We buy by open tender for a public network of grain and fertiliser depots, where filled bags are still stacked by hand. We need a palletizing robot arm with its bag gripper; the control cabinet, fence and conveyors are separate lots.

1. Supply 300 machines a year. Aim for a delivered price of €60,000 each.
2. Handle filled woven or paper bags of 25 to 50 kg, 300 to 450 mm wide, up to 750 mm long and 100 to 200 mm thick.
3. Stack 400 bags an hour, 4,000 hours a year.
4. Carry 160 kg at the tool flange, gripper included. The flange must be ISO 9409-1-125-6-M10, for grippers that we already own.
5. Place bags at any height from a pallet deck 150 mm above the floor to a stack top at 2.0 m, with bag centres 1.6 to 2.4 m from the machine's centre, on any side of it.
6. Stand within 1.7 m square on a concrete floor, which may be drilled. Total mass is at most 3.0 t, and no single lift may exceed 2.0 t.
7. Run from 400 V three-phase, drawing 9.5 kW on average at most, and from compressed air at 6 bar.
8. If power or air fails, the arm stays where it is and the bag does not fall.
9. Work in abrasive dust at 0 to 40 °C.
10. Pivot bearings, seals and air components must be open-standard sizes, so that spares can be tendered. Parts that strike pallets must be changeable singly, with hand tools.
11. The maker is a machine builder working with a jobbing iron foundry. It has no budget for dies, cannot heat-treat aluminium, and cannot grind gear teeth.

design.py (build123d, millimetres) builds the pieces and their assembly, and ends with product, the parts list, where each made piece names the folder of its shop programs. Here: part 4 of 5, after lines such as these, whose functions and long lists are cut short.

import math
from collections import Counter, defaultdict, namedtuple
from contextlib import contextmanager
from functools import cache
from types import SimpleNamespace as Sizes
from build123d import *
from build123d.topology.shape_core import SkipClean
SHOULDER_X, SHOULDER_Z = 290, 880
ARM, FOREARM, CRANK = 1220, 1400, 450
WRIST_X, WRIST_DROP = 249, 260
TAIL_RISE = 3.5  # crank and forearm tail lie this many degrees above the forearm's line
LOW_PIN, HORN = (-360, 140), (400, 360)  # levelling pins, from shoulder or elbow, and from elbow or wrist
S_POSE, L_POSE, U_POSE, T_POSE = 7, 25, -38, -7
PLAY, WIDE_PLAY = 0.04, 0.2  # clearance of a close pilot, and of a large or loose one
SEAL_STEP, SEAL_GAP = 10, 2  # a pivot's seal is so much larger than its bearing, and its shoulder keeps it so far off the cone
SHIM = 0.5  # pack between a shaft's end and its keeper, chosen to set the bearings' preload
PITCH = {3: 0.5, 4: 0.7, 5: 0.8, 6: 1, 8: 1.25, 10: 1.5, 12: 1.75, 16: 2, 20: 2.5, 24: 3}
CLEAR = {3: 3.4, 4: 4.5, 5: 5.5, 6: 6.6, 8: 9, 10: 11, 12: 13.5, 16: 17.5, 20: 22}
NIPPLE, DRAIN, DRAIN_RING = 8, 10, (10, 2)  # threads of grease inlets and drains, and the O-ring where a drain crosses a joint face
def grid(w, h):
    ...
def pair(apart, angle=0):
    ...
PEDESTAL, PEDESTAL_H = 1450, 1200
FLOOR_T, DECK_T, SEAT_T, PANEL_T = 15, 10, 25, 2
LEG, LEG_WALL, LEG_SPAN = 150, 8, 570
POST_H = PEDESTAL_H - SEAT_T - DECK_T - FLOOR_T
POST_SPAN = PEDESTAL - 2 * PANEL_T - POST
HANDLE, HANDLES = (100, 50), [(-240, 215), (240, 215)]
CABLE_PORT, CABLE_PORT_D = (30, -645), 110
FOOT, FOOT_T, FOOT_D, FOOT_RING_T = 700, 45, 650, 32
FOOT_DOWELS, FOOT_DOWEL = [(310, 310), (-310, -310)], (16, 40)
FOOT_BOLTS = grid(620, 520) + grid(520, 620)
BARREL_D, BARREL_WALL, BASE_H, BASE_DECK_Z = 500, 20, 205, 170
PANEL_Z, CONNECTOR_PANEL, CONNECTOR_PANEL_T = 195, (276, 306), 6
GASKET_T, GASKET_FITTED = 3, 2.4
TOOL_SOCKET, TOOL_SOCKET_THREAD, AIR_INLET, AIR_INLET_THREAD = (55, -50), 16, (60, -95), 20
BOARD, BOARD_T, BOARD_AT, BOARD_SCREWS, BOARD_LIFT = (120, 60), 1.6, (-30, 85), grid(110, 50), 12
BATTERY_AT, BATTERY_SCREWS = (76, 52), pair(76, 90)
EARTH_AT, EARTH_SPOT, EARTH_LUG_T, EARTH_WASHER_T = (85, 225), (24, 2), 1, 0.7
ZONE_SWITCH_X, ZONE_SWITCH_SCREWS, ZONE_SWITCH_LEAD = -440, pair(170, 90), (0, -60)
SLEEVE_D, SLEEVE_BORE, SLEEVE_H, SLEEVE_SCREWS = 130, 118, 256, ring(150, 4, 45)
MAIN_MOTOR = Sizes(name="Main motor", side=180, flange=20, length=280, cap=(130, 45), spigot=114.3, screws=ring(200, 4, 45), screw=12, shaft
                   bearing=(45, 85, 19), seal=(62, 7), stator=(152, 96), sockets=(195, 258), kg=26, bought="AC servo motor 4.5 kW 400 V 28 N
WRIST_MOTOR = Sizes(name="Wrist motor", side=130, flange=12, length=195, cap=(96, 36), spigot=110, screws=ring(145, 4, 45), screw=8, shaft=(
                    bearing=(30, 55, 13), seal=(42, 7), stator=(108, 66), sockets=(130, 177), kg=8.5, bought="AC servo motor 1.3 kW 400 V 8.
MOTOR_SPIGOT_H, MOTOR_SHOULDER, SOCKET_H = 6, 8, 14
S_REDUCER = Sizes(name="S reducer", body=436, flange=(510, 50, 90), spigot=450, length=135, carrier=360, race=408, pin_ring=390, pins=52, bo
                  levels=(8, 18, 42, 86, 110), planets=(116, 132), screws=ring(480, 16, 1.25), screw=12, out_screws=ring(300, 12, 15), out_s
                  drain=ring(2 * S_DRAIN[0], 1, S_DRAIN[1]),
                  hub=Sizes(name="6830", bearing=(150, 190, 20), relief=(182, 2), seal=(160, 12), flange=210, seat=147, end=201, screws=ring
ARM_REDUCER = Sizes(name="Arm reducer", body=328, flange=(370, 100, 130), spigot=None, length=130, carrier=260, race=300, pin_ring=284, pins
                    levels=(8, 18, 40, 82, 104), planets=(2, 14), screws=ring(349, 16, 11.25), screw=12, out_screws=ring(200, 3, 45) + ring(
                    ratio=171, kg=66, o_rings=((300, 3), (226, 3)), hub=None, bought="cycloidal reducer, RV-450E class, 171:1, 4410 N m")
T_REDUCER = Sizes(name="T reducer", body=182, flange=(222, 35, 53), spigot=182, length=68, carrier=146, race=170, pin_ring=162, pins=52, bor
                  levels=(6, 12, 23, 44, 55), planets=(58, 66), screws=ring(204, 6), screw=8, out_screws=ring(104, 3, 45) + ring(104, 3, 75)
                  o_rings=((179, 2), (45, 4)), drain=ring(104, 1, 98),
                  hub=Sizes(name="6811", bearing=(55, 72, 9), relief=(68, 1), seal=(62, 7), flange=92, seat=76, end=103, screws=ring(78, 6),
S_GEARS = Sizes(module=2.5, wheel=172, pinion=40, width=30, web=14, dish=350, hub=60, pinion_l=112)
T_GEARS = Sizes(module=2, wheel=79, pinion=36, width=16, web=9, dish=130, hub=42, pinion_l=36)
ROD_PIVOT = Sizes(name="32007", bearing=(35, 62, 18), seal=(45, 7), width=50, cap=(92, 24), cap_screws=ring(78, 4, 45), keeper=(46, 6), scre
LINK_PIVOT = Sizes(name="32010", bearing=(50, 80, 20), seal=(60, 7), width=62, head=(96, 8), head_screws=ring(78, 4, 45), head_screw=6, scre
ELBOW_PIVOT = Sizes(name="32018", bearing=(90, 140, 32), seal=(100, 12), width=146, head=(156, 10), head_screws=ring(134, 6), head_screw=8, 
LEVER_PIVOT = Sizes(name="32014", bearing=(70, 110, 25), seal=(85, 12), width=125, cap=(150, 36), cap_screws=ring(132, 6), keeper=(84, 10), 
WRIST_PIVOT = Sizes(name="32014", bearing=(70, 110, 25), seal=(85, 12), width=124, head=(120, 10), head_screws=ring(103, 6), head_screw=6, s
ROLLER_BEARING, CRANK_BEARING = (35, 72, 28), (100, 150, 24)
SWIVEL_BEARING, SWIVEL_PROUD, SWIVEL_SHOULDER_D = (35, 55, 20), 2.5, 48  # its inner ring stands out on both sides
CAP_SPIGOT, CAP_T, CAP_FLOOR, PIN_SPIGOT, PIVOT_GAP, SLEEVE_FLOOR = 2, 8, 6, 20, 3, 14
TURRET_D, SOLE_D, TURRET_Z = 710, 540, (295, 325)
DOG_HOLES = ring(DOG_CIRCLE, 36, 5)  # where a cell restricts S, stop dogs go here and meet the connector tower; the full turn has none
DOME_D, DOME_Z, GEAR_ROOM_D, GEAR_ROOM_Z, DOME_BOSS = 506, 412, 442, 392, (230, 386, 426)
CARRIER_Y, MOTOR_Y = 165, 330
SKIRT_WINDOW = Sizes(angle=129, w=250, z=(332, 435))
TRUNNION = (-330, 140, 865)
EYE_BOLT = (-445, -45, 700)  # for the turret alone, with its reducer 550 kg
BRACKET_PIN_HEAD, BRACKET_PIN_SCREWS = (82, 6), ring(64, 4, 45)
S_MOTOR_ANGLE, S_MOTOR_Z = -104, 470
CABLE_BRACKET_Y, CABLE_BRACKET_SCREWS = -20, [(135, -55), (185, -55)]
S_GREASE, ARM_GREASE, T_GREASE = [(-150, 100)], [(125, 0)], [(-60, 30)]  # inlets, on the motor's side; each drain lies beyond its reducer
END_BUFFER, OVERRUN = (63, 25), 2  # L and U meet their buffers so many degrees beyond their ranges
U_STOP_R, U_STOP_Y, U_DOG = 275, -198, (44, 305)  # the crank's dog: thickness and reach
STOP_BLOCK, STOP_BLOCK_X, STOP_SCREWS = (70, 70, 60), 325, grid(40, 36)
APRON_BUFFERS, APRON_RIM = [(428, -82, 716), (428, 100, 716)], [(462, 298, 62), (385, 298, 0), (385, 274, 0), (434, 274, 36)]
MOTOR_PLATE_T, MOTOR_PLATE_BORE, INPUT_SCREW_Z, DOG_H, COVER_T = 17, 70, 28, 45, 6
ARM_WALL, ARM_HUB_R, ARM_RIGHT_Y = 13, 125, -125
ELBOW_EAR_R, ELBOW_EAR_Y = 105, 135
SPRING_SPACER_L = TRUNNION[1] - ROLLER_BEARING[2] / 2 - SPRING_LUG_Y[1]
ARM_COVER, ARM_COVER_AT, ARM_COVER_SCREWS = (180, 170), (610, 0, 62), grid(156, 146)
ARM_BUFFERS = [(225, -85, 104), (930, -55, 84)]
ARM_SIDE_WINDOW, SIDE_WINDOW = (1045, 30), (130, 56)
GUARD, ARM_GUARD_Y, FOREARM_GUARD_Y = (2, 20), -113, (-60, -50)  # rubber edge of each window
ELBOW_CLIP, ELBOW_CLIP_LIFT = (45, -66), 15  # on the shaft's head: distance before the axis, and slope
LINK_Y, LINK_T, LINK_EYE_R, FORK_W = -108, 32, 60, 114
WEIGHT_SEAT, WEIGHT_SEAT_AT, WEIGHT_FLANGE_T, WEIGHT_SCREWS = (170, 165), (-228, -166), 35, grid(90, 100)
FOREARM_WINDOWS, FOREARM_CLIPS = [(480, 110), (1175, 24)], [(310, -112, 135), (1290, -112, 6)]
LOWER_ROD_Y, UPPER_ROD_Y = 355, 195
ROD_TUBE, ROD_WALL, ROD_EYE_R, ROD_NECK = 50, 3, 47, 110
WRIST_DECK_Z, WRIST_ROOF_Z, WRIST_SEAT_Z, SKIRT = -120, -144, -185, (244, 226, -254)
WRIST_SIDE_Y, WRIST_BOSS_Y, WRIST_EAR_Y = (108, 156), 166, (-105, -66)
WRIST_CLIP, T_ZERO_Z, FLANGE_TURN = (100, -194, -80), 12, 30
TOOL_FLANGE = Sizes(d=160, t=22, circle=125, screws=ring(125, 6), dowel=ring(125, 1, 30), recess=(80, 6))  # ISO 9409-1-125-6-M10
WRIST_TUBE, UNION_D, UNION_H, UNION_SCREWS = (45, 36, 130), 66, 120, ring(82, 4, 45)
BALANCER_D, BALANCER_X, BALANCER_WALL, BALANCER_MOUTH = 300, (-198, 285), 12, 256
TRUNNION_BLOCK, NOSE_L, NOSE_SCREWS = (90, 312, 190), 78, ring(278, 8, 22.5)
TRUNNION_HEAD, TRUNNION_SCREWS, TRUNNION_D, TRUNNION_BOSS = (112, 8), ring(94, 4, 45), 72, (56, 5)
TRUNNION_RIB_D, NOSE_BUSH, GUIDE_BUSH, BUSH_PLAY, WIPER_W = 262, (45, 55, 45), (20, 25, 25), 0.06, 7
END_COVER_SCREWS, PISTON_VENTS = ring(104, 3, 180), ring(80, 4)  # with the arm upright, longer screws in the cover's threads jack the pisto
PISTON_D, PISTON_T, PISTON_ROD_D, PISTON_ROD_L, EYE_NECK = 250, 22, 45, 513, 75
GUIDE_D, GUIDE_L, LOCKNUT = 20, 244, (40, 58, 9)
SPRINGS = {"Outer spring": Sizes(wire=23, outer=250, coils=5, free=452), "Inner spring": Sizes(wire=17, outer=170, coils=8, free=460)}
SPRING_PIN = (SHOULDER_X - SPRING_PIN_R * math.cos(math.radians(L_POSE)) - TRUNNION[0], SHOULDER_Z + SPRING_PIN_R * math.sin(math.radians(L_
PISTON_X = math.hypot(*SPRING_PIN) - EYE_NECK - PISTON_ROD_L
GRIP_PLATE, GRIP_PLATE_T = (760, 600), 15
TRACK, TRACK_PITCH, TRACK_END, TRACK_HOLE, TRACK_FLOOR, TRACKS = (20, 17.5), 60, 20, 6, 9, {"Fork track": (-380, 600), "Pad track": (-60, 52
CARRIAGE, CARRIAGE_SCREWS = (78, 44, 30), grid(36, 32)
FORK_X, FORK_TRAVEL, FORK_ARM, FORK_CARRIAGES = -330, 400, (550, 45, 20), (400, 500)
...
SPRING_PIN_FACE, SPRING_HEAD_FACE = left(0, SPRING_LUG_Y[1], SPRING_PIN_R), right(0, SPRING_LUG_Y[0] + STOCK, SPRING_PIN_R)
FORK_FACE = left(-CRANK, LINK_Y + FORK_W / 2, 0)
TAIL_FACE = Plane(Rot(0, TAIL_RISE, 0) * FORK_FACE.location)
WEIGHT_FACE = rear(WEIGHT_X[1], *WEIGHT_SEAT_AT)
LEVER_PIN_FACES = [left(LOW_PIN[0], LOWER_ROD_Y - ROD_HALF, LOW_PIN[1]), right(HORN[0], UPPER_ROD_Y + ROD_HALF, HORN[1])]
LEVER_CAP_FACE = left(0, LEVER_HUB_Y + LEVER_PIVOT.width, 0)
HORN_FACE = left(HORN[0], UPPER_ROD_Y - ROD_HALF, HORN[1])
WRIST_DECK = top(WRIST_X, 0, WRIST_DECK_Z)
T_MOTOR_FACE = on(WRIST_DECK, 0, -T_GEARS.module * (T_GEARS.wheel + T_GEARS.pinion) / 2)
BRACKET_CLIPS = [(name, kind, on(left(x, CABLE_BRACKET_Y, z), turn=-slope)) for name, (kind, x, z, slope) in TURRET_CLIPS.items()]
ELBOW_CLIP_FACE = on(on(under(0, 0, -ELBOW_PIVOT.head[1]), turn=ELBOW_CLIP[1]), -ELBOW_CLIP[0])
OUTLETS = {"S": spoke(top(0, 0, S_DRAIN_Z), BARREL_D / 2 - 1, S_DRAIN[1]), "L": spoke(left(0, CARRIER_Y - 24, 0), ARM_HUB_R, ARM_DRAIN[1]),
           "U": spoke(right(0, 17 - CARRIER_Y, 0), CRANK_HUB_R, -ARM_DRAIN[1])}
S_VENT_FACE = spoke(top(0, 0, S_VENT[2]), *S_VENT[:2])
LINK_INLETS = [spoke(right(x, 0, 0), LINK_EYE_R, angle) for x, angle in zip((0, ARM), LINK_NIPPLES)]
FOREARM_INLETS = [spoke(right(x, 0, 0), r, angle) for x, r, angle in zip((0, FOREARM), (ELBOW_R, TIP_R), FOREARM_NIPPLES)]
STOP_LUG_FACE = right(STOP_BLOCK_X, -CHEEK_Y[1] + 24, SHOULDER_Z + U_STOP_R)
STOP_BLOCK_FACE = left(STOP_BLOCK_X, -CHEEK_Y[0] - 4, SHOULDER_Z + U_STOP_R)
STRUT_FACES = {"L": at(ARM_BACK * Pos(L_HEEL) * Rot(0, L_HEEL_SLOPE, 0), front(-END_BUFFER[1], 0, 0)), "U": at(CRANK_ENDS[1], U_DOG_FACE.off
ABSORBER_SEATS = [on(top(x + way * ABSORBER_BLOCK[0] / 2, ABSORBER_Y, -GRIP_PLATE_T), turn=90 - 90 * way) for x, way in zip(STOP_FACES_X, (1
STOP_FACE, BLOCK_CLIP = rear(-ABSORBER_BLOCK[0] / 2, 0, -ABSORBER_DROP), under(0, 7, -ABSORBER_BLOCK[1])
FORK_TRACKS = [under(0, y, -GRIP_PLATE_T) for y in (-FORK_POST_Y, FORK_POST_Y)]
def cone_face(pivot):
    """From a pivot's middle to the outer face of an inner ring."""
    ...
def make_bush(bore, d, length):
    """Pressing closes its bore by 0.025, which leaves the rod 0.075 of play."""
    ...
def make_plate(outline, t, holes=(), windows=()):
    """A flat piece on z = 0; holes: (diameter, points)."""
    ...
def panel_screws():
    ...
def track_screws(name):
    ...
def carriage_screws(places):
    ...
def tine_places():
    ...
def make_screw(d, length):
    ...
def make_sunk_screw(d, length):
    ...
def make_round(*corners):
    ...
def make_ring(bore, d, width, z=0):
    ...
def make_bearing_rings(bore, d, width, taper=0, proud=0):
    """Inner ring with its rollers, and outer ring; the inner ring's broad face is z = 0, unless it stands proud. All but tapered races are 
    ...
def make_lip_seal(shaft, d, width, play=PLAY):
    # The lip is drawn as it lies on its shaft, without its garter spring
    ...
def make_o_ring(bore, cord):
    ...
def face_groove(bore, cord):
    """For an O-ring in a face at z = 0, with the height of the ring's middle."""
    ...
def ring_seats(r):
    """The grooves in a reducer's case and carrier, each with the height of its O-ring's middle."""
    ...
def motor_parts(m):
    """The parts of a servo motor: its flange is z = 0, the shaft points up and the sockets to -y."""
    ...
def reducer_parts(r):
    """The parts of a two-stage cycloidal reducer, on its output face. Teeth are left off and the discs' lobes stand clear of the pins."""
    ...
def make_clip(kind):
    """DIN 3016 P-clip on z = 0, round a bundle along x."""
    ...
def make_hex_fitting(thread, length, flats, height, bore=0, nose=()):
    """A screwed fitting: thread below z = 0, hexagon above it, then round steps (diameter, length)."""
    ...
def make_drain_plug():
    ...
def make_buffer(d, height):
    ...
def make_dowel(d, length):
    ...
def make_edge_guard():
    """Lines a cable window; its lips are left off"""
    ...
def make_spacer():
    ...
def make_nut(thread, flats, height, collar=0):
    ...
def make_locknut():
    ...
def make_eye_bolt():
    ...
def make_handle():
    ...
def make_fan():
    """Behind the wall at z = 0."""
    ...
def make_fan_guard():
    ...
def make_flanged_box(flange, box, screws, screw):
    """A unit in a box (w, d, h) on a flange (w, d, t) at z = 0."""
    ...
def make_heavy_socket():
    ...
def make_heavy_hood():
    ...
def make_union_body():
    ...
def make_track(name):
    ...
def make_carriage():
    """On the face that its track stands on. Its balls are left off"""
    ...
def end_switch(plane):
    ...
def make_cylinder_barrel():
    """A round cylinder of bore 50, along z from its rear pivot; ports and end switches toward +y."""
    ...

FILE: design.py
def make_cylinder_rod():
    z0, z1 = (z + CYLINDER_SPARE for z in CYLINDER_ROOM)
    with BuildPart() as rod:
        add([tube(49.9, 0, z0, z1 - CYLINDER_STROKE), tube(20, 0, z0, CYLINDER_L - 40)])
        add(prism(centred(CLEVIS_W, CLEVIS_W, 3), CYLINDER_L - 64, CYLINDER_L + 19))  # ISO 8140 clevis, M16 x 1.5
        add(prism(centred(40, 16, 0), CYLINDER_L - 32, CYLINDER_L + 20), mode=Mode.SUBTRACT)
        add(tube(CLEVIS_BORE, 0, -17, 17, left(0, 0, CYLINDER_L)), mode=Mode.SUBTRACT)
    return rod.part


def make_clevis_foot():
    """Around its pin; it is screwed up to the plate."""
    rise = -GRIP_PLATE_T - FORK_Z - CYLINDER_FOOT[1]
    with BuildPart() as foot:
        with Locations((0, 0, rise - 5)):
            add(make_plate(centred(80, 34, 4), 5, [(CLEAR[8], CLEVIS_SCREWS)]))
        for y in (-16, 10.7):
            add(side_prism(rounded([(-18, -18, 17), (18, -18, 17), (18, rise - 1, 0), (-18, rise - 1, 0)]), y, y + 5.3))
        add(tube(CLEVIS_BORE, 0, -17, 17, left(0, 0, 0)), mode=Mode.SUBTRACT)
    return foot.part


def make_clevis_pin():
    r, head, tip = (CLEVIS_BORE - PLAY) / 2, CLEVIS_W / 2, E_CLIP_Z - 3.5
    groove = [(r, E_CLIP_Z), (E_CLIP[0] / 2, E_CLIP_Z), (E_CLIP[0] / 2, E_CLIP_Z + E_CLIP[2] + 0.05), (r, E_CLIP_Z + E_CLIP[2] + 0.05)]
    return make_round((0, tip), (r - 1, tip), (r, tip + 1), *groove, (r, head), (10, head), (10, head + 3), (0, head + 3))


def make_e_clip():
    """Open toward +x."""
    groove, outside, t = E_CLIP
    return make_plate(disc(outside), t, [(groove, [(0, 0)])], [centred(outside, 0.85 * groove, 0, outside / 2)])


def make_absorber_body():
    """Behind z = 0, threaded all along; its oil ways and return spring are left off"""
    a = ABSORBER
    return make_round((0, -a.length), (a.thread / 2, -a.length), (a.thread / 2, 0), (a.rod / 2 + PLAY, 0), (a.rod / 2 + PLAY, -3 * a.stroke), (0, -3 * a.stroke))


def make_absorber_plunger():
    """From its tip at z = 0."""
    return make_round((0, -3 * ABSORBER.stroke), (ABSORBER.rod / 2, -3 * ABSORBER.stroke), (ABSORBER.rod / 2, 0, 0.5), (0, 0))


def make_rodless_barrel():
    """A slotted cylinder of bore 50 that hangs from z = 0, with both ports at one end. Its sealing bands are left off"""
    length, side = RODLESS
    with BuildPart() as barrel:
        add(prism(centred(side - 2, side - 2, 8, 0, -side / 2), 1 - length / 2, length / 2 - 1, Plane.YZ))
        add([prism(centred(45, side, 4, x), -side, 0) for x, _ in pair(length - 45)])
        add([tube(17, 0, 0, 12, left(x, side / 2, z)) for x, z in RODLESS_PORTS])
        add([tube(8, 0, -18, 0, top(*p, 0)) for p in RODLESS_SCREWS] + [tube(50, 0, 60 - length / 2, length / 2 - 60, front(0, 0, -side / 2))], mode=Mode.SUBTRACT)
        add(prism(centred(length - 140, 10.1, 0), -side, -side / 2), mode=Mode.SUBTRACT)
    return barrel.part


def driver_face():
    """Where the side pad is screwed to the slide of its cylinder, in that cylinder's frame."""
    return front(SIDE_PAD_X - RODLESS_AT[0], 0, DRIVER_Z + GRIP_PLATE_T)


def make_rodless_slide():
    """Piston, table and floating driver."""
    (length, side), x, face = RODLESS, -RODLESS_STROKE / 2, driver_face()
    with BuildPart() as slide:
        add(tube(49.9, 0, 60 - length / 2, length / 2 - 60 - RODLESS_STROKE, front(0, 0, -side / 2)))
        add(prism(centred(100, 10, 0, x), -side - 2, -side / 2))
        add(prism(centred(200, 70, 4, x), -side - 16, -side - 1))
        add(prism(oblong(-32, 32, -16, -side - 15 - face.origin.Z, 0), -20, 0, face))
        add([tube(8, 0, -20, 0, on(face, *p)) for p in DRIVER_SCREWS], mode=Mode.SUBTRACT)
    return slide.part


def make_guided_body():
    """A guided cylinder that hangs from z = 0; ports and end switch toward +x."""
    w, d, h = GUIDED
    with BuildPart() as body:
        extrude(centred(w, d, 4), -h)
        add([tube(12, 0, 0, 12, front(w / 2, *p)) for p in GUIDED_PORTS] + [end_switch(front(w / 2, *BAG_SWITCH))])
        add([tube(8, 0, -18, 0, top(*p, 0)) for p in GUIDED_SCREWS] + [tube(32, 0, -50 - GUIDED_STROKE, -30)], mode=Mode.SUBTRACT)
        add([tube(16.1, 0, -h, -32, top(0, y, 0)) for y in (-40, 0, 40)], mode=Mode.SUBTRACT)
    return body.part

def make_guided_slide():
    w, d, _ = GUIDED
    with BuildPart() as slide:
        add([tube(16, 0, GUIDED_FACE + 14, -34, top(0, y, 0)) for y in (-40, 0, 40)] + [tube(31.9, 0, -50, -30)])
        add(prism(centred(w, d, 4), GUIDED_FACE, GUIDED_FACE + 16))
        add([tube(8, 0, GUIDED_FACE, GUIDED_FACE + 14, top(*p, 0)) for p in GUIDED_SCREWS], mode=Mode.SUBTRACT)
    return slide.part


def lean(length, angle):
    return Pos(length * math.cos(math.radians(angle)), 0, length * math.sin(math.radians(angle)))


ARM_SLOPE = 90 - L_POSE
BASE = Pos(0, 0, PEDESTAL_H) * Rot(0, 0, 90)
TURRET = BASE * Rot(0, 0, S_POSE)
SHOULDER = TURRET * Pos(SHOULDER_X, 0, SHOULDER_Z)
ELBOW = SHOULDER * lean(ARM, ARM_SLOPE)
WRIST = ELBOW * lean(FOREARM, U_POSE)
TOOL = WRIST * Pos(WRIST_X, 0, -WRIST_DROP) * Rot(0, 0, T_POSE)
LOWER = SHOULDER * Rot(0, -ARM_SLOPE, 0)
CRANKED = SHOULDER * Rot(0, TAIL_RISE - U_POSE, 0)
FORE = ELBOW * Rot(0, -U_POSE, 0)
LINK = SHOULDER * lean(-CRANK, U_POSE - TAIL_RISE) * Pos(0, LINK_Y, 0) * Rot(0, -ARM_SLOPE, 0)
LOWER_ROD = SHOULDER * Pos(LOW_PIN[0], LOWER_ROD_Y, LOW_PIN[1]) * Rot(0, -ARM_SLOPE, 0)
UPPER_ROD = ELBOW * Pos(HORN[0], UPPER_ROD_Y, HORN[1]) * Rot(0, -U_POSE, 0)
BALANCER = TURRET * Pos(TRUNNION) * Rot(0, -math.degrees(math.atan2(SPRING_PIN[1], SPRING_PIN[0])), 0)
FORK = TOOL * Pos(FORK_X, 0, FORK_Z)
CYLINDER = FORK * Pos(CYLINDER_FOOT[0], CYLINDER_Y, CYLINDER_FOOT[1]) * Rot(0, math.degrees(math.atan2(FORK_LUG[0] - CYLINDER_FOOT[0], FORK_LUG[1] - CYLINDER_FOOT[1])), 0)
PRESS = TOOL * Pos(TOP_PAD_X, 0, -GRIP_PLATE_T)
CLAMP = TOOL * Pos(*RODLESS_AT, -GRIP_PLATE_T)
UP = Vector(0, 0, 1)
ACROSS = at(TURRET).y_dir
PANEL_BACK = at(BASE, PANEL_FACE).offset(GASKET_FITTED)
PANEL_FRONT = PANEL_BACK.offset(CONNECTOR_PANEL_T)
MOTORS = {"S": at(TURRET, on(back(S_MOTOR_FACE), turn=180)), "L": at(TURRET, right(SHOULDER_X, MOTOR_Y, SHOULDER_Z)),
          "U": at(TURRET, on(left(SHOULDER_X, -MOTOR_Y, SHOULDER_Z), turn=180)), "T": at(WRIST, on(back(T_MOTOR_FACE), turn=180))}

# ======== Parts list ========
BLUE, GREY, PALE = "#1a46a8 paint", "#a9aba0 paint", "#9ea79c paint"
# A356 is aged to T6 before it is machined; 42CrMo4 is bought hardened and tempered.
IRON, CAST_ALUMINIUM, ALLOY, C45, MILD, SHEET = "ductile iron", "aluminium A356", "alloy steel 42CrMo4", "steel C45", "mild steel S235", "steel DC01"
MADE = [(IRON, BLUE, "Base, Turret, Lower arm, Crank, Rear link, Motor plate, Balancer housing, Balancer nose"),
        ("cast iron", BLUE, "Counterweight"),
        (CAST_ALUMINIUM, BLUE, "Forearm, Elbow lever, Wrist body"),
        (ALLOY, BLUE, "Link shaft, Wrist shaft, Elbow shaft, Bracket pin, Trunnion"),
        (ALLOY, "blackened steel", "Rod pin, Spring pin"),
        (ALLOY, "steel", "S gear, T gear, S pinion, T pinion"),
        (C45, BLUE, "Link sleeve, Wrist sleeve, Rod cap, Lever cap, Stop block, Spring eye"),
        (C45, "blackened steel", "Elbow sleeve, Keeper, Lever keeper, Pinion keeper, Piston, Cable sleeve, Wrist tube"),
        (C45, "zinc steel", "Tool flange, Centring ring, Zone dog"),
        (C45, "chrome", "Piston rod, Guide rod"),
        ("spring steel", "black paint", "Outer spring, Inner spring"),
        ("structural steel S355", BLUE, "Rod eye, Lower rod, Upper rod"),
        (MILD, GREY, "Floor plate, Deck, Seat plate, Leg, Post"),
        (SHEET, GREY, "Side panel, Door panel"),
        (MILD, BLUE, "Arm cover, End cover"),
        (MILD, "zinc steel", "Connector panel, Cable bracket, Harness saddle"),
        ("rubber EPDM", "black rubber", "Panel gasket"),
        (SHEET, "black paint", "Motor shroud"),
        ("FR4", "green plastic", "Battery board"),
        ("aluminium 6061-T6", "aluminium", "Gripper plate, Gripper rail"),
        ("aluminium 5052-H32", "#4d554d paint", "Stripper, Side pad, Top pad"),
        (MILD, PALE, "Fork shaft, Fork post, Fork rung, Fork arm, Tine bar, Fork lug"),
        (ALLOY, "zinc steel", "Tine"),
        (MILD, "zinc steel", "Battery hatch"),
        ("rubber EPDM", "black rubber", "Hatch gasket"),
        (C45, "blackened steel", "Spring spacer"),
        (MILD, PALE, "Striker, Fork rib"),
        ("aluminium 6061-T6", "aluminium", "Absorber block"),
        ("aluminium 6061-T6", "#4d554d paint", "Stripper rib")]
PIECES = {name: {"folder": name.lower().replace(" ", "_"), "material": material, "finish": finish} for material, finish, names in MADE for name in names.split(", ")}
BOUGHT = {}


def threads(d, z0, z1, points=((0, 0),), male=False, pitch=None):
    return [{"male": male, "d": d, "pitch": pitch or PITCH[d], "from": [x, y, z0], "to": [x, y, z1]} for x, y in points]


def buy(name, shape, what, finish=None, kg=None, **more):
    BOUGHT[name], PIECES[name] = shape, {"bought": what, **({"finish": finish} if finish else {}), **({"grams": round(1000 * kg)} if kg else {}), **more}
    return name


PIECES["Piston rod"]["threads"] = threads(40, -PISTON_T - LOCKNUT[2] - 1, 4 - PISTON_T, male=True, pitch=1.5) + threads(24, PISTON_ROD_L + 6, PISTON_ROD_L + 30, male=True)
PIECES["Spring eye"]["threads"] = [{"male": False, "d": 24, "pitch": 3, "from": [-EYE_NECK, 0, 0], "to": [36 - EYE_NECK, 0, 0]}]
PIECES["Absorber block"]["threads"] = [{"male": False, "d": ABSORBER.thread, "pitch": ABSORBER.pitch, "from": list(STOP_FACE.origin), "to": list(STOP_FACE.offset(-ABSORBER_BLOCK[0]).origin)}]

# ======== Putting it together: each call places copies and adds their step to the order ========
PLACES, BODIES, JOINS, ORDER, NAMED = defaultdict(list), defaultdict(list), [], [[]], {}


def place(piece, body, plane):
    PLACES[piece].append(plane.location)
    BODIES[body].append(f"{piece}-{len(PLACES[piece])}")
    return BODIES[body][-1]


def put(copies, way, travel=150, **how):
    ORDER[-1].append({"put": list(copies), **({"from": list(way), "travel": travel} if way else {}), **how})


def fit(piece, body, plane, side=1, travel=150, **joins):
    """One copy, brought in along its plane's z (side -1: from behind), with its joins by kind."""
    name = place(piece, body, plane)
    put([name], plane.z_dir * side if isinstance(side, int) else side, travel)
    JOINS.extend([name, other, kind] for kind, others in joins.items() for other in ([others] if isinstance(others, str) else others))
    return name


def fit_all(piece, body, plane, points, travel=150, aside=None, **joins):
    """aside: where they come from, if there is little room in front of the plane."""
    names = [place(piece, body, on(plane, *p)) for p in points]
    if aside:
        put(names, None, path=[list(move) for move in (plane.z_dir * travel, *(aside if isinstance(aside, list) else [aside]))])
    else:
        put(names, plane.z_dir, travel)
    JOINS.extend([name, other, kind] for kind, other in joins.items() for name in names)
    return names


def screws(d, length, body, plane, points=((0, 0),), aside=None):
    name = f"Screw M{d}x{length}"
    if name not in BOUGHT:
        buy(name, make_screw(d, length), f"ISO4762 M{d}x{length}", "zinc steel")
    return fit_all(name, body, plane, points, length + 2, aside)


@contextmanager
def group(name, way=None, travel=None, **how):
    """What is built on the bench first, and then brought in as one."""
    ORDER.append([])
    yield
    steps = ORDER.pop()
    ORDER[-1].append({"group": name, "steps": steps})
    put(["@" + name], way, travel, **how)


def fit_bearing(name, sizes, taper, plane, inner_body, outer_body, seat=None, shaft=None):
    """A bearing from behind its plane, pressed into a seat or onto a shaft; gives its inner ring."""
    kinds = {ROLLER_BEARING: "sealed spherical roller bearing, C3, BS2", CRANK_BEARING: "sealed ball bearing, C3,", SWIVEL_BEARING: "sealed, PTFE-lined spherical plain bearing"}
    kind = "tapered roller bearing" if taper else kinds.get(sizes, "ball bearing, C3,")
    for part, shape in zip(("inner", "outer"), make_bearing_rings(*sizes, taper, SWIVEL_PROUD * (sizes == SWIVEL_BEARING))):
        buy(f"Bearing {name} {part}", shape, f"{kind} {name}, {' x '.join(map(str, sizes))}", "steel", 6e-6 * shape.volume)
    rings = [place(f"Bearing {name} inner", inner_body, plane), place(f"Bearing {name} outer", outer_body, plane)]
    put(rings, -plane.z_dir)
    JOINS.append([rings[1], seat, "press"] if seat else [rings[0], shaft, "press"])
    return rings[0]


def fit_seal(shaft, d, width, body, plane, seat, play=PLAY, side=-1):
    name = buy(f"Seal {shaft}x{d}", make_lip_seal(shaft, d, width, play), f"radial lip seal DIN 3760, {shaft} x {d} x {width}", "black rubber", material="rubber NBR")
    fit(name, body, plane, side, press=seat)


def fit_shim(pivot, body, plane):
    """On a shaft's end; the plane is the face of its keeper."""
    d = pivot.bearing[0]
    bore = {35: 25, 50: 40, 70: 56}[d]
    fit(buy(f"Shim {bore}x{d}", make_ring(bore, d - WIDE_PLAY, SHIM), f"shim washers DIN 988, {bore} x {d}", "steel"), body, plane.offset(-SHIM), travel=12)


def fit_pivot(pivot, face, eye, eye_body, shaft_body, capped=False):
    """Two opposed bearings in an eye. The seals' lips face outward: they keep dust out, and lift to let old grease go."""
    for side, sealed in ((face, not capped), (back(face, pivot.width), True)):
        fit_bearing(pivot.name, pivot.bearing, 0.2, back(side, cone_depth(pivot) if sealed else CAP_SPIGOT), shaft_body, eye_body, eye)
        if sealed:
            fit_seal(pivot.seal[0], pivot.bearing[1] + SEAL_STEP, pivot.seal[1], eye_body, side.offset(-pivot.seal[1]), eye, side=1)


def close_pivot(pivot, face, keeper, cap, screw_length, eye_body, shaft_body, aside=None):
    fit_shim(pivot, shaft_body, face.offset(-CAP_SPIGOT))
    fit(keeper, shaft_body, face.offset(-CAP_SPIGOT), travel=12)
    screws(pivot.screw, screw_length, shaft_body, face.offset(pivot.keeper[1] - CAP_SPIGOT))
    fit(cap, eye_body, face, travel=pivot.cap[1])  # on a film of flange sealant
    screws(6, 20, eye_body, face.offset(CAP_T), pivot.cap_screws, aside)
    fit_nipples(eye_body, face.offset(pivot.cap[1]), aside=aside)


def pin_fork(pivot, kind, face, ear, body, far_ear=None):
    """The shaft through a fork from the ear at face, and its sleeve from the other side."""
    fit(f"{kind} shaft", body, back(face), -1, 450)
    screws(pivot.head_screw, 20 if pivot.head_screw == 6 else 25, body, face.offset(pivot.head[1]), pivot.head_screws)
    if far_ear:
        fit_shim(pivot, body, back(face, ear + far_ear - SLEEVE_FLOOR))
    fit(f"{kind} sleeve", body, back(face, ear + cone_face(pivot)), travel=250 if far_ear is None else 70)
    if far_ear:
        screws(pivot.screw, 40, body, back(face, ear + far_ear))


@cache
def buy_unit(name):
    """Lists the parts of a motor or reducer, which share its catalogue mass by volume."""
    u = next(u for u in (MAIN_MOTOR, WRIST_MOTOR, S_REDUCER, ARM_REDUCER, T_REDUCER) if u.name == name)
    if "motor" in name:
        parts, tapped_holes = motor_parts(u), {"rotor": threads(u.end_screw, u.shaft[1], u.shaft[1] - 2.5 * u.end_screw)}
    else:
        parts = reducer_parts(u)
        tapped_holes = {"carrier": threads(u.out_screw, 0, 2 * u.out_screw, u.out_screws), "input gear": threads(u.hub.screw, u.hub.seat, u.planets[1] + 1, u.hub.screws)} if u.hub else {}
    whole = sum(shape.volume * len(places) for shape, places in parts.values())
    looks = {"housing": "black paint", "stator": "copper", "encoder": "green plastic", "spigot ring": "black rubber", "lip seal": "black rubber", "case": BLUE}
    for part, (shape, _) in parts.items():
        buy(f"{name} {part}", shape, u.bought, looks.get(part, "steel"), u.kg * shape.volume / whole, **({"threads": tapped_holes[part]} if part in tapped_holes else {}))
    return {part: places for part, (_, places) in parts.items()}


def fit_unit(axis, unit, mounts, way):
    """mounts: body and plane for each part; the first is taken for the parts that aren't named."""
    names = []
    for part, places in buy_unit(unit.name).items():
        if mount := mounts.get(part, next(iter(mounts.values()))):
            names += [place(f"{unit.name} {part}", mount[0], Plane(mount[1].location * p)) for p in places]
            NAMED[axis, part] = names[-1]
    put(names, way, 250)


def fit_reducer(axis, unit, carrier, case):
    """Without its input gear, which is sold loose, and with the two O-rings that close its grease room; those that lie in a bore are held by their squeeze."""
    fit_unit(axis, unit, {"carrier": carrier, "case": case, "main bearing": case, "lip seal": case, "input gear": None}, UP)
    bores = ([], NAMED[axis, "carrier"]) if unit.hub else (NAMED[axis, "case"], [])
    for (d, cord), (_, z), (body, plane), side, bore in zip(unit.o_rings, ring_seats(unit), (case, carrier), (1, -1), bores):
        fit(buy(f"O-ring {d}x{cord}", make_o_ring(d, cord), f"ORING {d}x{cord}", "black rubber", material="rubber NBR"), body, plane.offset(z), side, press=bore)


def fit_hollow_reducer(axis, unit, gears, carrier, case, toward):
    """With its centre gear, whose first tooth points toward the motor. The input gear stands on the press's table to take its bearing, and only then slides into the reducer."""
    hub = on(case[1], turn=toward)
    with group(f"{axis} reducer", -UP, 250):
        fit_reducer(axis, unit, carrier, case)
        with group(f"{axis} centre gear", UP, 100):
            NAMED[axis, "input gear"] = fit(f"{unit.name} input gear", f"{axis} gear", hub)
            NAMED[axis, "gear"] = fit(f"{axis} gear", f"{axis} gear", hub.offset(unit.hub.seat))
            screws(unit.hub.screw, gears.web + (7 if gears.web < 10 else 11), f"{axis} gear", hub.offset(unit.hub.seat + gears.web), unit.hub.screws)
            fit_bearing(unit.hub.name, unit.hub.bearing, 0, back(hub.offset(unit.hub.end)), f"{axis} gear", case[0], shaft=NAMED[axis, "input gear"])
        seal = buy("O-ring 10x2", make_o_ring(*DRAIN_RING), "ORING 10x2", "black rubber", material="rubber NBR")
        fit(seal, carrier[0], on(carrier[1], *unit.drain[0], face_groove(*DRAIN_RING)[1]), -1)


def fit_geared_motor(axis, motor, gears, body, toward, keeper, lengths, **way):
    face, (keeper_piece, keeper_t) = MOTORS[axis], keeper
    shaft, rotor = on(face, turn=180 / gears.pinion - toward), f"{axis} rotor"
    end = shaft.offset(MOTOR_SHOULDER + gears.pinion_l)
    with group(f"{axis} motor", **way):
        fit_unit(axis, motor, {"housing": (body, face), "rotor": (rotor, shaft)}, UP)
        NAMED[axis, "pinion"] = fit(f"{axis} pinion", rotor, back(end), -1)
        fit(keeper_piece, rotor, end)
        screws(motor.end_screw, lengths[0], rotor, end.offset(keeper_t))
    screws(motor.screw, lengths[1], body, back(face, motor.flange), motor.screws)


def fit_nipples(body, plane, points=((0, 0),), aside=None):
    fit_all("Grease nipple", body, plane, points, 8, aside)


def fit_guard(link, body, frame, window, y):
    fit("Edge guard", body, at(frame, right(window[0], y, window[1])), travel=40, press=link)


def fit_clip(name, kind, body, plane, length=12, aside=None):
    NAMED[name] = *fit_all(kind, body, plane, [(0, 0)], 10, aside), plane.offset(CLIP_D[kind] / 2 + CLIP_T + 0.5)
    screws(6, length, body, plane.offset(CLIP_T), clip_screw(kind))


def buy_small_parts():
    def male(d, length, pitch=None):
        return {"threads": threads(d, 0, -length, male=True, pitch=pitch)}

    buy("Washer M20", make_ring(21, 37, 3), "ISO7089 M20")
    buy("Dowel", make_dowel(10, 20), "ISO2338 10x20")
    buy("Base dowel", make_dowel(*FOOT_DOWEL), "ISO2338 16x40")
    buy("Earth washer", make_ring(6.4, 11, EARTH_WASHER_T), "serrated lock washer DIN 6798 A 6.4", "zinc steel", material="spring steel")
    buy("Edge guard", make_edge_guard(), "oval edge grommet 130 x 56", "black rubber", material="rubber EPDM")
    for name, sizes in (("Nose bush", NOSE_BUSH), ("Guide bush", GUIDE_BUSH)):
        buy(name, make_bush(*sizes), f"self-lubricating bush, bronze with graphite plugs, {' x '.join(map(str, sizes))}, bore E7", "bronze", material="phosphor bronze")
    buy("Wiper", make_lip_seal(*NOSE_BUSH[:2], WIPER_W), "press-in rod wiper 45 x 55 x 7", "black rubber", material="rubber NBR")
    buy("Locknut", make_locknut(), "self-locking shaft nut KMK 8, M40 x 1.5", "steel", 0.085, threads=threads(40, 0, LOCKNUT[2], pitch=1.5))
    buy("Eye bolt", make_eye_bolt(), "eye bolt DIN 580 M20", "zinc steel", 0.45, **male(20, 30))
    buy("Grease nipple", make_hex_fitting(NIPPLE, 6, 10, 4, 2, [(4.5, 4), (6.5, 4)]), "grease nipple DIN 71412 A M8", "zinc steel", 0.006, **male(NIPPLE, 6))
    buy("Drain plug", make_drain_plug(), "hexagon socket screw plug M10", "zinc steel", 0.008, **male(DRAIN, 8))
    buy("Buffer", make_buffer(40, 20), "polyurethane stop buffer 40 x 20 on an M10 stud", "black rubber", 0.06, **male(10, 15))
    buy("End buffer", make_buffer(*END_BUFFER), "polyurethane stop buffer 63 x 25, 90 Shore A, on an M10 stud", "black rubber", 0.16, **male(10, 15))
    buy("Handle", make_handle(), "snap-in recessed handle 100 x 50", "black plastic", 0.05, material="ABS")
    buy("Grommet", make_round((48, 3, 2), (62, 3, 2), (62, 0), (CABLE_PORT_D / 2, 0), (CABLE_PORT_D / 2, -DECK_T), (48, -DECK_T)), "cable grommet 110", "black rubber", material="rubber EPDM")
    buy("Fan", make_fan(), "axial fan 140 x 38, 24 V 12 W, with a Micro-Fit socket on its frame", "black plastic", 0.45)
    buy("Fan guard", make_fan_guard(), "wire finger guard 140", "chrome", 0.06)
    buy("Nut M4", make_nut(4, 7, 3.2, 1.8), "ISO10511 M4")
    buy("Bolt M12x25", make_hex_fitting(12, 25, 18, 7.5), "ISO4017 M12x25", "zinc steel")
    buy("Clip spacer", make_ring(6.4, 15, ELBOW_CLIP_LIFT), f"round spacer 15 x 6.4 x {ELBOW_CLIP_LIFT}", "zinc steel", 0.017)
    buy("Pad spacer", make_ring(8.4, 18, TOP_PAD_DROP), f"round spacer 18 x 8.4 x {TOP_PAD_DROP}", "aluminium", 0.035)
    buy("Heavy socket", make_heavy_socket(), "heavy-duty bulkhead connector, size 16B, with four crimp modules, each 3 x 40 A and 4 x 10 A, 830 V", "aluminium", 0.2)
    buy("Heavy plug", make_heavy_hood(), "heavy-duty hood plug, size 16B, with gland", "aluminium", 0.3)
    buy("Tool socket", make_hex_fitting(TOOL_SOCKET_THREAD, 10, 19, 5, 0, [(12, 14)]), "M12 panel socket, 12 poles, 30 V 1.5 A, with solder cups", "nickel", 0.03, **male(TOOL_SOCKET_THREAD, 10, 1.5))
    buy("Air inlet", make_hex_fitting(AIR_INLET_THREAD, 16, 24, 6, HOSES["main"][1], [(22, 20)]), "bulkhead push-in air fitting, 14 mm", "brass", 0.08, **male(AIR_INLET_THREAD, 16, 1.5))
    for name, d, flats in (("Panel nut", TOOL_SOCKET_THREAD, 19), ("Inlet nut", AIR_INLET_THREAD, 24)):
        buy(name, make_nut(d, flats, 4), f"locknut DIN 46319, M{d} x 1.5", "nickel", 0.005, threads=threads(d, 0, 4, pitch=1.5))
    buy("Spacer", make_spacer(), "hexagon spacer M3 x 12, male and female", "brass", 0.003, threads=threads(3, 0, -3, male=True) + threads(3, BOARD_LIFT, BOARD_LIFT - 8))
    buy("Battery", make_flanged_box((36, 88, 2), (36, 60, 22), BATTERY_SCREWS, 4), "encoder backup battery pack, 3.6 V primary, fused, with lead", "black plastic", 0.06)
    buy("Zone switch", make_flanged_box((90, 190, 6), (90, 150, 42), ZONE_SWITCH_SCREWS, 6), "inductive zone switch block, 24 V, with lead", "aluminium", 0.9)
    buy("Valve block", make_flanged_box((VALVE[0], VALVE[1] + 32, 6), VALVE, VALVE_SCREWS, 6), "valve terminal, three double solenoid 5/2 valves of 1200 Nl/min, 24 V, with non-return valve, pressure switch and three M8 switch inputs", "#8b877e plastic", 1.6)
    union = "rotary union with slip ring, one air way of bore 10 and twelve 2 A circuits, with an M12 socket"
    buy("Union body", make_union_body(), union, "aluminium", 0.7)
    buy("Union rotor", make_round((0, -20), (WRIST_TUBE[1] / 2 + 0.045, -20), (WRIST_TUBE[1] / 2 + 0.045, -4), (20, -4), (20, -1), (18, -1), (18, UNION_H - 10), (0, UNION_H - 10)), union, "steel", 0.4)  # its stub is knurled
    cylinder, guided = f"air cylinder, bore 50, stroke {CYLINDER_STROKE}, with rod clevis and two end switches", "guided air cylinder, bore 32, stroke 150, with end switch"
    buy("Cylinder barrel", make_cylinder_barrel(), cylinder, "aluminium", 1.6)
    buy("Cylinder rod", make_cylinder_rod(), cylinder, "chrome", 1.7)
    rodless = "rodless air cylinder, bore 50, stroke 300, with floating driver"
    buy("Rodless barrel", make_rodless_barrel(), rodless, "aluminium", 5, threads=threads(8, 0, -18, RODLESS_SCREWS))
    holes = [on(driver_face(), *p) for p in DRIVER_SCREWS]
    buy("Rodless slide", make_rodless_slide(), rodless, "aluminium", 2, threads=[{"male": False, "d": 8, "pitch": PITCH[8], "from": list(h.origin), "to": list(h.offset(-20).origin)} for h in holes])
    for name, (_, length) in TRACKS.items():
        buy(name, make_track(name), f"linear guide rail, size 20, {length} long", "steel", 0.0022 * length)
    buy("Carriage", make_carriage(), "linear guide carriage, size 20, sealed, C 17.7 kN", "steel", 0.3, threads=threads(5, CARRIAGE[2], CARRIAGE[2] - 7, CARRIAGE_SCREWS))
    buy("Guided body", make_guided_body(), guided, "aluminium", 2.8, threads=threads(8, 0, -18, GUIDED_SCREWS))
    buy("Guided slide", make_guided_slide(), guided, "chrome", 1.4, threads=threads(8, GUIDED_FACE, GUIDED_FACE + 14, GUIDED_SCREWS))
    buy("Clevis foot", make_clevis_foot(), "clevis foot for a 50 air cylinder", "zinc steel", 0.25)
    buy("Clevis pin", make_clevis_pin(), "headed clevis pin 16 x 37, grooved for a clip", "zinc steel", 0.06)
    buy("Pin clip", make_e_clip(), f"DIN6799 {E_CLIP[0]}")
    buy("Sunk screw M6x20", make_sunk_screw(6, 20), "ISO10642 M6x20", "zinc steel")
    absorber = "hydraulic shock absorber M20 x 1.5, stroke 15, 58 J, with return spring"
    buy("Absorber body", make_absorber_body(), absorber, "blackened steel", 0.14, **male(ABSORBER.thread, ABSORBER.length, ABSORBER.pitch))
    buy("Absorber plunger", make_absorber_plunger(), absorber, "chrome", 0.01)
    buy("Absorber nut", make_nut(ABSORBER.thread, 30, 10), "ISO4035 M20x1.5")
    for kind, d in CLIP_D.items():
        buy(kind, make_clip(kind), f"rubber-lined P-clip DIN 3016, {d} mm", "zinc steel", d / 1000)


def fit_pedestal():
    deck = top(0, 0, FLOOR_T + POST_H)
    floor = fit("Floor plate", "base", Plane.XY)
    uprights = fit_all("Leg", "base", top(0, 0, FLOOR_T), grid(LEG_SPAN, LEG_SPAN), weld=floor)
    uprights += [fit("Post", "base", at(Rot(0, 0, 90 * k), top(POST_SPAN / 2, -POST_SPAN / 2, FLOOR_T)), weld=floor) for k in range(4)]
    plate = fit("Deck", "base", deck, weld=uprights)
    seat = fit("Seat plate", "base", at(BASE).offset(-SEAT_T), weld=plate)
    fit_all("Base dowel", "base", at(BASE).offset(-FOOT_DOWEL[0]), FOOT_DOWELS, press=seat)
    fit("Grommet", "base", on(deck, *CABLE_PORT, DECK_T), press=plate)  # its lower lip is left off
    for k in range(4):
        side = at(Rot(0, 0, 90 * k), right(0, PANEL_T - PEDESTAL / 2, FLOOR_T + POST_H / 2))
        panel = fit("Side panel" if k < 3 else "Door panel", "base", side)
        screws(6, 8, "base", side.offset(PANEL_T), panel_screws())
    fit_all("Handle", "base", side.offset(PANEL_T), HANDLES, press=panel)  # they snap in; their barbs are left off


def fit_s_axis():
    r, boss, deck = S_REDUCER, at(TURRET, top(0, 0, DOME_BOSS[1])), at(BASE, under(0, 0, BASE_DECK_Z))
    case = at(TURRET, top(0, 0, BASE_H))
    with group("base and turret", UP, 300):
        turret = fit("Turret", "turret", at(TURRET))
        fit_seal(SLEEVE_D, *r.hub.seal, "turret", boss.offset(r.hub.bearing[2] + r.hub.relief[1]), turret, WIDE_PLAY)
        fit_hollow_reducer("S", r, S_GEARS, ("base", at(BASE, top(0, 0, BASE_H))), ("turret", case), S_MOTOR_ANGLE)
        screws(12, 60, "turret", back(case.offset(r.flange[1])), mirrored(r.screws))
        fit("Base", "base", at(BASE), -1, 300)
        screws(16, 60, "base", deck, r.out_screws)
        fit("Cable sleeve", "base", back(deck), -1, 450)
        screws(6, 20, "base", deck.offset(CAP_T), SLEEVE_SCREWS)
    foot = at(BASE, top(0, 0, FOOT_T))
    for x, y in grid(400, 400):
        corner, outward = [p for p in FOOT_BOLTS if p[0] * x > 0 and p[1] * y > 0], foot.x_dir * x + foot.y_dir * y
        fit_all("Washer M20", "base", foot, corner, 20, outward)
        screws(20, 80, "base", foot.offset(3), corner, outward)
    fit_nipples("turret", at(TURRET, top(0, 0, DOME_Z - 1)), S_GREASE, at(TURRET, spoke(Plane.XY, 0, SKIRT_WINDOW.angle)).z_dir * 300)
    fit("Drain plug", "base", at(BASE, OUTLETS["S"]))
    fit("Drain plug", "turret", at(TURRET, S_VENT_FACE))
    fit_geared_motor("S", MAIN_MOTOR, S_GEARS, "turret", S_MOTOR_ANGLE, ("Keeper", ROD_PIVOT.keeper[1]), (70, 40), path=[list(UP * 145), list(ACROSS * -400)])
    fit("Cable bracket", "turret", at(TURRET), travel=700)
    screws(8, 20, "turret", at(TURRET, top(0, 0, DOME_BOSS[2] + 4 + COVER_T)), CABLE_BRACKET_SCREWS)
    for face in (*(top(*spot) for spot in APRON_BUFFERS), *STRUT_FACES.values()):  # an arm that sinks onto them with its payload asks 4 to 7 MPa
        fit("End buffer", "turret", at(TURRET, face), travel=20)
    fit("Eye bolt", "turret", at(TURRET, top(*EYE_BOLT)))
    dog = at(TURRET, on(top(0, 0, TURRET_Z[1]), turn=180))
    put([place("Zone dog", "turret", dog)], None, path=[list(UP * 35), list(dog.x_dir * 300)])
    screws(10, 60, "turret", dog.offset(DOG_H), [DOG_HOLES[0], DOG_HOLES[-1]])

def fit_balancer():
    mouth, end, shoulder = at(BALANCER, front(BALANCER_X[1], 0, 0)), at(BALANCER, rear(BALANCER_X[0], 0, 0)), at(BALANCER, front(PISTON_X, 0, 0))
    eye = at(BALANCER, left(math.hypot(*SPRING_PIN), 0, 0))
    housing = fit("Balancer housing", "balancer", at(BALANCER))
    with group("piston", mouth.z_dir, 600):
        rod = fit("Piston rod", "piston", shoulder)
        fit("Guide bush", "piston", shoulder.offset(-PISTON_T - LOCKNUT[2] - 1), -1, press=rod)
        fit("Piston", "piston", shoulder, -1)
        fit("Locknut", "piston", back(shoulder, PISTON_T))
    put([place(name, "balancer", shoulder) for name in SPRINGS], mouth.z_dir, 600)
    nose = fit("Balancer nose", "balancer", mouth, travel=250)
    screws(10, 35, "balancer", mouth.offset(15), NOSE_SCREWS)
    fit("Nose bush", "balancer", back(mouth.offset(NOSE_L - WIPER_W)), -1, press=nose)
    fit("Wiper", "balancer", mouth.offset(NOSE_L - WIPER_W), press=nose)
    swivels = [fit_bearing("GE35", SWIVEL_BEARING, 0, at(BALANCER, back(face)), "turret", "balancer", housing) for face in SWIVEL_FACES]
    with group("guide", end.z_dir, 300):
        fit("End cover", "balancer", end)
        fit("Guide rod", "balancer", back(end))
        screws(10, 20, "balancer", end.offset(COVER_T))
    screws(6, 16, "balancer", end.offset(COVER_T), END_COVER_SCREWS)
    head = fit("Spring eye", "piston", eye, mouth.z_dir)  # screwed home with threadlocker
    fit_bearing("2207", ROLLER_BEARING, 0, back(eye.offset(ROLLER_BEARING[2] / 2)), "lower arm", "piston", head)
    return swivels


def pin_balancer():
    """It goes in and comes out with both shoulder drives in place."""
    lug, head = at(LOWER, SPRING_PIN_FACE), at(LOWER, SPRING_HEAD_FACE)
    keeper, behind = lug.offset(SPRING_SPACER_L + ROLLER_BEARING[2]), at(LOWER).z_dir * 100 + UP * 300
    with group("balancer", UP - at(TURRET).x_dir * 0.2, 500):
        swivels = fit_balancer()
        fit("Spring spacer", "lower arm", lug, -1)
    for face, swivel in zip(EAR_FACES, swivels):
        fit("Trunnion", "turret", at(TURRET, back(face)), -1, press=swivel)
        screws(8, 20, "turret", at(TURRET, face).offset(TRUNNION_HEAD[1]), TRUNNION_SCREWS)
    fit_all("Spring pin", "lower arm", back(head), [(0, 0)], -100, behind)
    fit_all("Keeper", "lower arm", keeper, [(0, 0)], 5, behind)
    fit_all("Bolt M12x25", "lower arm", keeper.offset(ROD_PIVOT.keeper[1]), [(0, 0)], 27, behind)  # a spanner reaches it from behind, beside the cheek


def fit_shoulder():
    with group("lower arm", UP, 700):
        arm = fit("Lower arm", "lower arm", at(LOWER))
        for spot in ARM_BUFFERS:
            fit("Buffer", "lower arm", at(LOWER, top(*spot)))
        fit("Drain plug", "lower arm", at(LOWER, OUTLETS["L"]))
        fit_guard(arm, "lower arm", LOWER, ARM_SIDE_WINDOW, ARM_GUARD_Y)
        with group("crank", -ACROSS, 150):
            crank = fit("Crank", "crank", at(CRANKED))
            fit("Drain plug", "crank", at(CRANKED, OUTLETS["U"]))
            fit_bearing("6020", CRANK_BEARING, 0, at(CRANKED, right(0, ARM_RIGHT_Y + CRANK_BEARING[2], 0)), "crank", "lower arm", shaft=crank)
    with group("crank stop", UP, 150):
        fit("Stop block", "turret", at(TURRET, STOP_BLOCK_FACE))
        fit("End buffer", "turret", at(TURRET, rear(STOP_BLOCK_X - STOP_BLOCK[0] / 2, U_STOP_Y, SHOULDER_Z + U_STOP_R)))
    screws(12, 70, "turret", at(TURRET, STOP_LUG_FACE), STOP_SCREWS)
    r = ARM_REDUCER
    for axis, face, body, frame in zip("LU", CARRIER_FACES, ("lower arm", "crank"), (LOWER, CRANKED)):
        case, carrier, rotor = at(TURRET, face), at(frame * Pos(-SHOULDER_X, 0, -SHOULDER_Z), face), f"{axis} rotor"
        shaft, plate = back(MOTORS[axis].offset(MOTOR_Y - CARRIER_Y)), case.offset(r.length)
        with group(f"{axis} reducer", case.z_dir, 250):
            fit_reducer(axis, r, (body, carrier), ("turret", case))
        screws(16, 130, body, carrier.offset(r.levels[-1] + 2), r.out_screws)
        fit("Motor plate", "turret", plate)
        screws(12, 70, "turret", plate.offset(MOTOR_PLATE_T), r.screws)
        fit_nipples("turret", plate.offset(MOTOR_PLATE_T), ARM_GREASE)
        with group(f"{axis} motor", case.z_dir, 250):
            fit_unit(axis, MAIN_MOTOR, {"housing": ("turret", MOTORS[axis]), "rotor": (rotor, MOTORS[axis])}, UP)
            NAMED[axis, "input gear"] = fit(f"{r.name} input gear", rotor, shaft, -1)
            screws(12, 80, rotor, back(shaft.offset(INPUT_SCREW_Z)))
        screws(12, 40, "turret", back(MOTORS[axis], MAIN_MOTOR.flange), MAIN_MOTOR.screws)


def fit_wrist():
    r, roof, deck = T_REDUCER, at(WRIST, top(WRIST_X, 0, WRIST_ROOF_Z)), at(WRIST, WRIST_DECK)
    case, flange = at(WRIST, top(WRIST_X, 0, TOOL_FLANGE.t - WRIST_DROP)), on(at(TOOL), turn=FLANGE_TURN)
    body = fit("Wrist body", "wrist", at(WRIST))
    fit_seal(WRIST_TUBE[0], *r.hub.seal, "wrist", roof.offset(r.hub.bearing[2] + r.hub.relief[1]), body)
    fit_hollow_reducer("T", r, T_GEARS, ("tool", flange.offset(TOOL_FLANGE.t)), ("wrist", case), -90)
    screws(8, 35, "wrist", back(case.offset(r.flange[1])), r.screws)
    with group("tool flange", -UP, 200):
        fit("Wrist tube", "tool", flange.offset(TOOL_FLANGE.recess[1]), press=fit("Tool flange", "tool", flange))
    screws(10, 30, "tool", back(flange.offset(11)), r.out_screws)
    fit_nipples("wrist", deck, T_GREASE)
    fit_all("Drain plug", "tool", back(flange.offset(TOOL_FLANGE.recess[1])), mirrored(r.drain))
    put([place("Union body", "wrist", deck), place("Union rotor", "tool", deck)], UP, 100)
    JOINS.append(["Union rotor-1", "Wrist tube-1", "press"])
    screws(5, 16, "wrist", deck.offset(6), UNION_SCREWS)
    fit_geared_motor("T", WRIST_MOTOR, T_GEARS, "wrist", -90, ("Pinion keeper", 4), (20, 25), way=UP, travel=200)
    fit("Rod pin", "wrist", at(WRIST, HORN_FACE), press=body)


def fit_rod(piece, frame, length, carriers):
    """A welded rod with its bearings; the first eye's cap is on the right, the second's on the left."""
    body, along = piece.lower(), at(frame).x_dir
    shank = fit(piece, body, at(frame, on(front(ROD_NECK, 0, 0), turn=-90)))
    planes = [at(frame, right(0, 0, 0)), at(frame, on(left(length, 0, 0), turn=180))]
    eyes = [fit("Rod eye", body, plane, along * way, weld=shank) for plane, way in zip(planes, (-1, 1))]
    faces = [plane.offset(ROD_PIVOT.width / 2) for plane in planes]
    for face, eye, carrier in zip(faces, eyes, carriers):
        fit_pivot(ROD_PIVOT, face, eye, body, carrier, capped=True)
    return faces


def close_rod(face, rod, carrier, screw_length=100, aside=None):
    close_pivot(ROD_PIVOT, face, "Keeper", "Rod cap", screw_length, rod, carrier, aside)


def fit_linkage():
    with group("forearm", at(LOWER).x_dir, 400):
        forearm = fit("Forearm", "forearm", at(FORE))
        fit_pivot(ELBOW_PIVOT, at(FORE, left(0, ELBOW_PIVOT.width / 2, 0)), forearm, "forearm", "lower arm")
        fit_pivot(WRIST_PIVOT, at(FORE, left(FOREARM, WRIST_PIVOT.width / 2, 0)), forearm, "forearm", "wrist")
        for inlet, window, y in zip(FOREARM_INLETS, FOREARM_WINDOWS, FOREARM_GUARD_Y):
            fit_nipples("forearm", at(FORE, inlet))
            fit_guard(forearm, "forearm", FORE, window, y)
    pin_fork(ELBOW_PIVOT, "Elbow", at(LOWER, right(ARM, -ELBOW_EAR_Y, 0)), ELBOW_EAR_Y, "lower arm")
    with group("rear link", at(CRANKED).z_dir * 0.1 - at(CRANKED).x_dir, 400):
        link = fit("Rear link", "rear link", at(LINK))
        for x, body, inlet in zip((0, ARM), ("crank", "forearm"), LINK_INLETS):
            fit_pivot(LINK_PIVOT, at(LINK, left(x, LINK_PIVOT.width / 2, 0)), link, "rear link", body)
            fit_nipples("rear link", at(LINK, inlet))
    for face, body in ((at(CRANKED, FORK_FACE), "crank"), (at(FORE, TAIL_FACE), "forearm")):
        pin_fork(LINK_PIVOT, "Link", face, FORK_W / 2, body, FORK_W / 2)
    fit("Counterweight", "crank", at(CRANKED), -at(CRANKED).x_dir)
    screws(16, 70, "crank", at(CRANKED, back(WEIGHT_FACE, WEIGHT_FLANGE_T)), WEIGHT_SCREWS, ACROSS * -400)
    with group("wrist", at(FORE).x_dir, 400):
        fit_wrist()
    pin_fork(WRIST_PIVOT, "Wrist", at(WRIST, left(0, WRIST_BOSS_Y, 0)), WRIST_BOSS_Y, "wrist", -WRIST_EAR_Y[0])
    with group("elbow lever", ACROSS, 300):
        lever = fit("Elbow lever", "lever", at(ELBOW))
        fit_pivot(LEVER_PIVOT, at(ELBOW, LEVER_CAP_FACE), lever, "lever", "lower arm", capped=True)
        for face in LEVER_PIN_FACES:
            fit("Rod pin", "lever", at(ELBOW, face), press=lever)
        with group("upper rod", -ACROSS, 200):
            upper = fit_rod("Upper rod", UPPER_ROD, FOREARM, ("lever", "wrist"))
        close_rod(upper[0], "upper rod", "lever")
    close_pivot(LEVER_PIVOT, at(ELBOW, LEVER_CAP_FACE), "Lever keeper", "Lever cap", 45, "lever", "lower arm")
    close_rod(upper[1], "upper rod", "wrist")
    with group("lower rod", ACROSS, 200, turn={"at": list(at(LOWER_ROD, top(ARM, 0, 0)).origin), "axis": list(ACROSS), "angle": 15}):
        lower = fit_rod("Lower rod", LOWER_ROD, ARM, ("turret", "lever"))
    close_rod(lower[1], "lower rod", "lever")
    bracket = at(TURRET, BRACKET_FACE)
    fit("Bracket pin", "turret", back(bracket), -1)
    screws(6, 16, "turret", bracket.offset(BRACKET_PIN_HEAD[1]), BRACKET_PIN_SCREWS)
    close_rod(lower[0], "lower rod", "turret", 25, [ACROSS * -15, UP * 300 - at(TURRET).x_dir * 300])


def close_clips():
    """The arm's harness is drawn in first, plugs ahead; then each clip is bent round it and screwed down."""
    cover, seat = at(LOWER, top(*ARM_COVER_AT)), at(PLACES["Elbow shaft"][0], ELBOW_CLIP_FACE)
    for name, kind, plane in BRACKET_CLIPS:
        fit_clip(name, kind, "turret", at(TURRET, plane), 8, kind == "Trunk clip" and [at(TURRET).x_dir * 90, UP * 700])
    with group("arm cover", cover.z_dir, 100):
        fit("Arm cover", "lower arm", cover)
        fit_clip("cover clip", "Arm clip", "lower arm", back(cover), 8)
    screws(6, 16, "lower arm", cover.offset(COVER_T), ARM_COVER_SCREWS)
    fit("Clip spacer", "lower arm", on(seat, *clip_screw("Arm clip")[0]))
    fit_clip("elbow clip", "Arm clip", "lower arm", seat.offset(ELBOW_CLIP_LIFT), 25)
    for name, spot in zip(("root clip", "tip clip"), FOREARM_CLIPS):
        fit_clip(name, "Arm clip", "forearm", at(FORE, right(*spot)))
    fit_clip("wrist clip", "Arm clip", "wrist", at(WRIST, right(*WRIST_CLIP)))


def fit_fork():
    """A welded ladder with its comb of screwed-in tines, hung by two arms on four carriages."""
    bar_z, ahead, sockets = TINE_Z - FORK_Z, at(FORK).x_dir, [(y, 0) for y in tine_places()]
    posts = [fit("Fork post", "fork", at(FORK, top(0, y, -FORK_POST_L))) for y in (-FORK_POST_Y, FORK_POST_Y)]
    rungs = [fit("Fork rung", "fork", at(FORK, left(0, FORK_TUBE / 2 - FORK_POST_Y, z)), ahead, weld=posts) for z in FORK_RUNG_Z]
    fit("Fork shaft", "fork", at(FORK, left(0, -FORK_SHAFT[1] / 2, FORK_RUNG_Z[0])), travel=700, weld=posts)
    fit("Fork lug", "fork", at(FORK, right(FORK_LUG[0], CYLINDER_Y, FORK_LUG[1])), ahead, weld=rungs[0])
    fit("Tine bar", "fork", at(FORK, top(0, 0, bar_z)), -UP, weld=posts)
    tracks = [at(TOOL, on(track, FORK_X)) for track in FORK_TRACKS]
    arms = [fit("Fork arm", "fork", back(track.offset(CARRIAGE[2] + FORK_ARM[2])), weld=post) for track, post in zip(tracks, posts)]
    for y, post, arm in zip((-FORK_POST_Y, FORK_POST_Y), posts, arms):
        fit("Fork rib", "fork", at(FORK, right(FORK_TUBE / 2, y, 0)), ahead, weld=[post, arm])
    fit("Striker", "fork", at(TOOL, top(STRIKER_X, FORK_POST_Y - (FORK_ARM[1] + STRIKER[1]) / 2, FORK_Z)), weld=arms[1])
    fit_all("Tine", "fork", at(FORK, front(TINE_BAR[0] / 2 - TINE_SOCKET, 0, bar_z)), sockets)
    screws(8, 25, "fork", at(FORK, rear(-TINE_BAR[0] / 2, 0, bar_z)), sockets)
    fit_carriages("fork", tracks, FORK_CARRIAGES, FORK_ARM[2], 25)


def fit_carriages(body, tracks, places, wall, screw_length):
    for track in tracks:
        put([place("Carriage", body, on(track, x)) for x in places], -track.z_dir)
        screws(5, screw_length, body, track.offset(CARRIAGE[2] + wall), carriage_screws(places))


def fit_track(name, plane, aside=None):
    fit(name, "tool", plane)
    screws(5, 20, "tool", plane.offset(TRACK_FLOOR), track_screws(name), aside)


def fit_fork_stops():
    """The fork is shut, so the front plunger is pushed in."""
    for name, seat, way, out in zip(("shut", "open"), ABSORBER_SEATS, (-UP, -at(TOOL).x_dir), (0, ABSORBER.stroke - ABSORBER.setback)):
        block = at(TOOL, seat)
        face = at(block.location, STOP_FACE)
        with group(f"{name} stop", way, 200):
            fit("Absorber block", "tool", block)
            put([place("Absorber body", "tool", face.offset(-ABSORBER.setback)), place("Absorber plunger", f"{name} plunger", face.offset(out))], -face.z_dir)
            fit("Absorber nut", "tool", back(face, ABSORBER_BLOCK[0]))
        screws(8, 30, "tool", block.offset(GRIP_PLATE_T), ABSORBER_SCREWS)
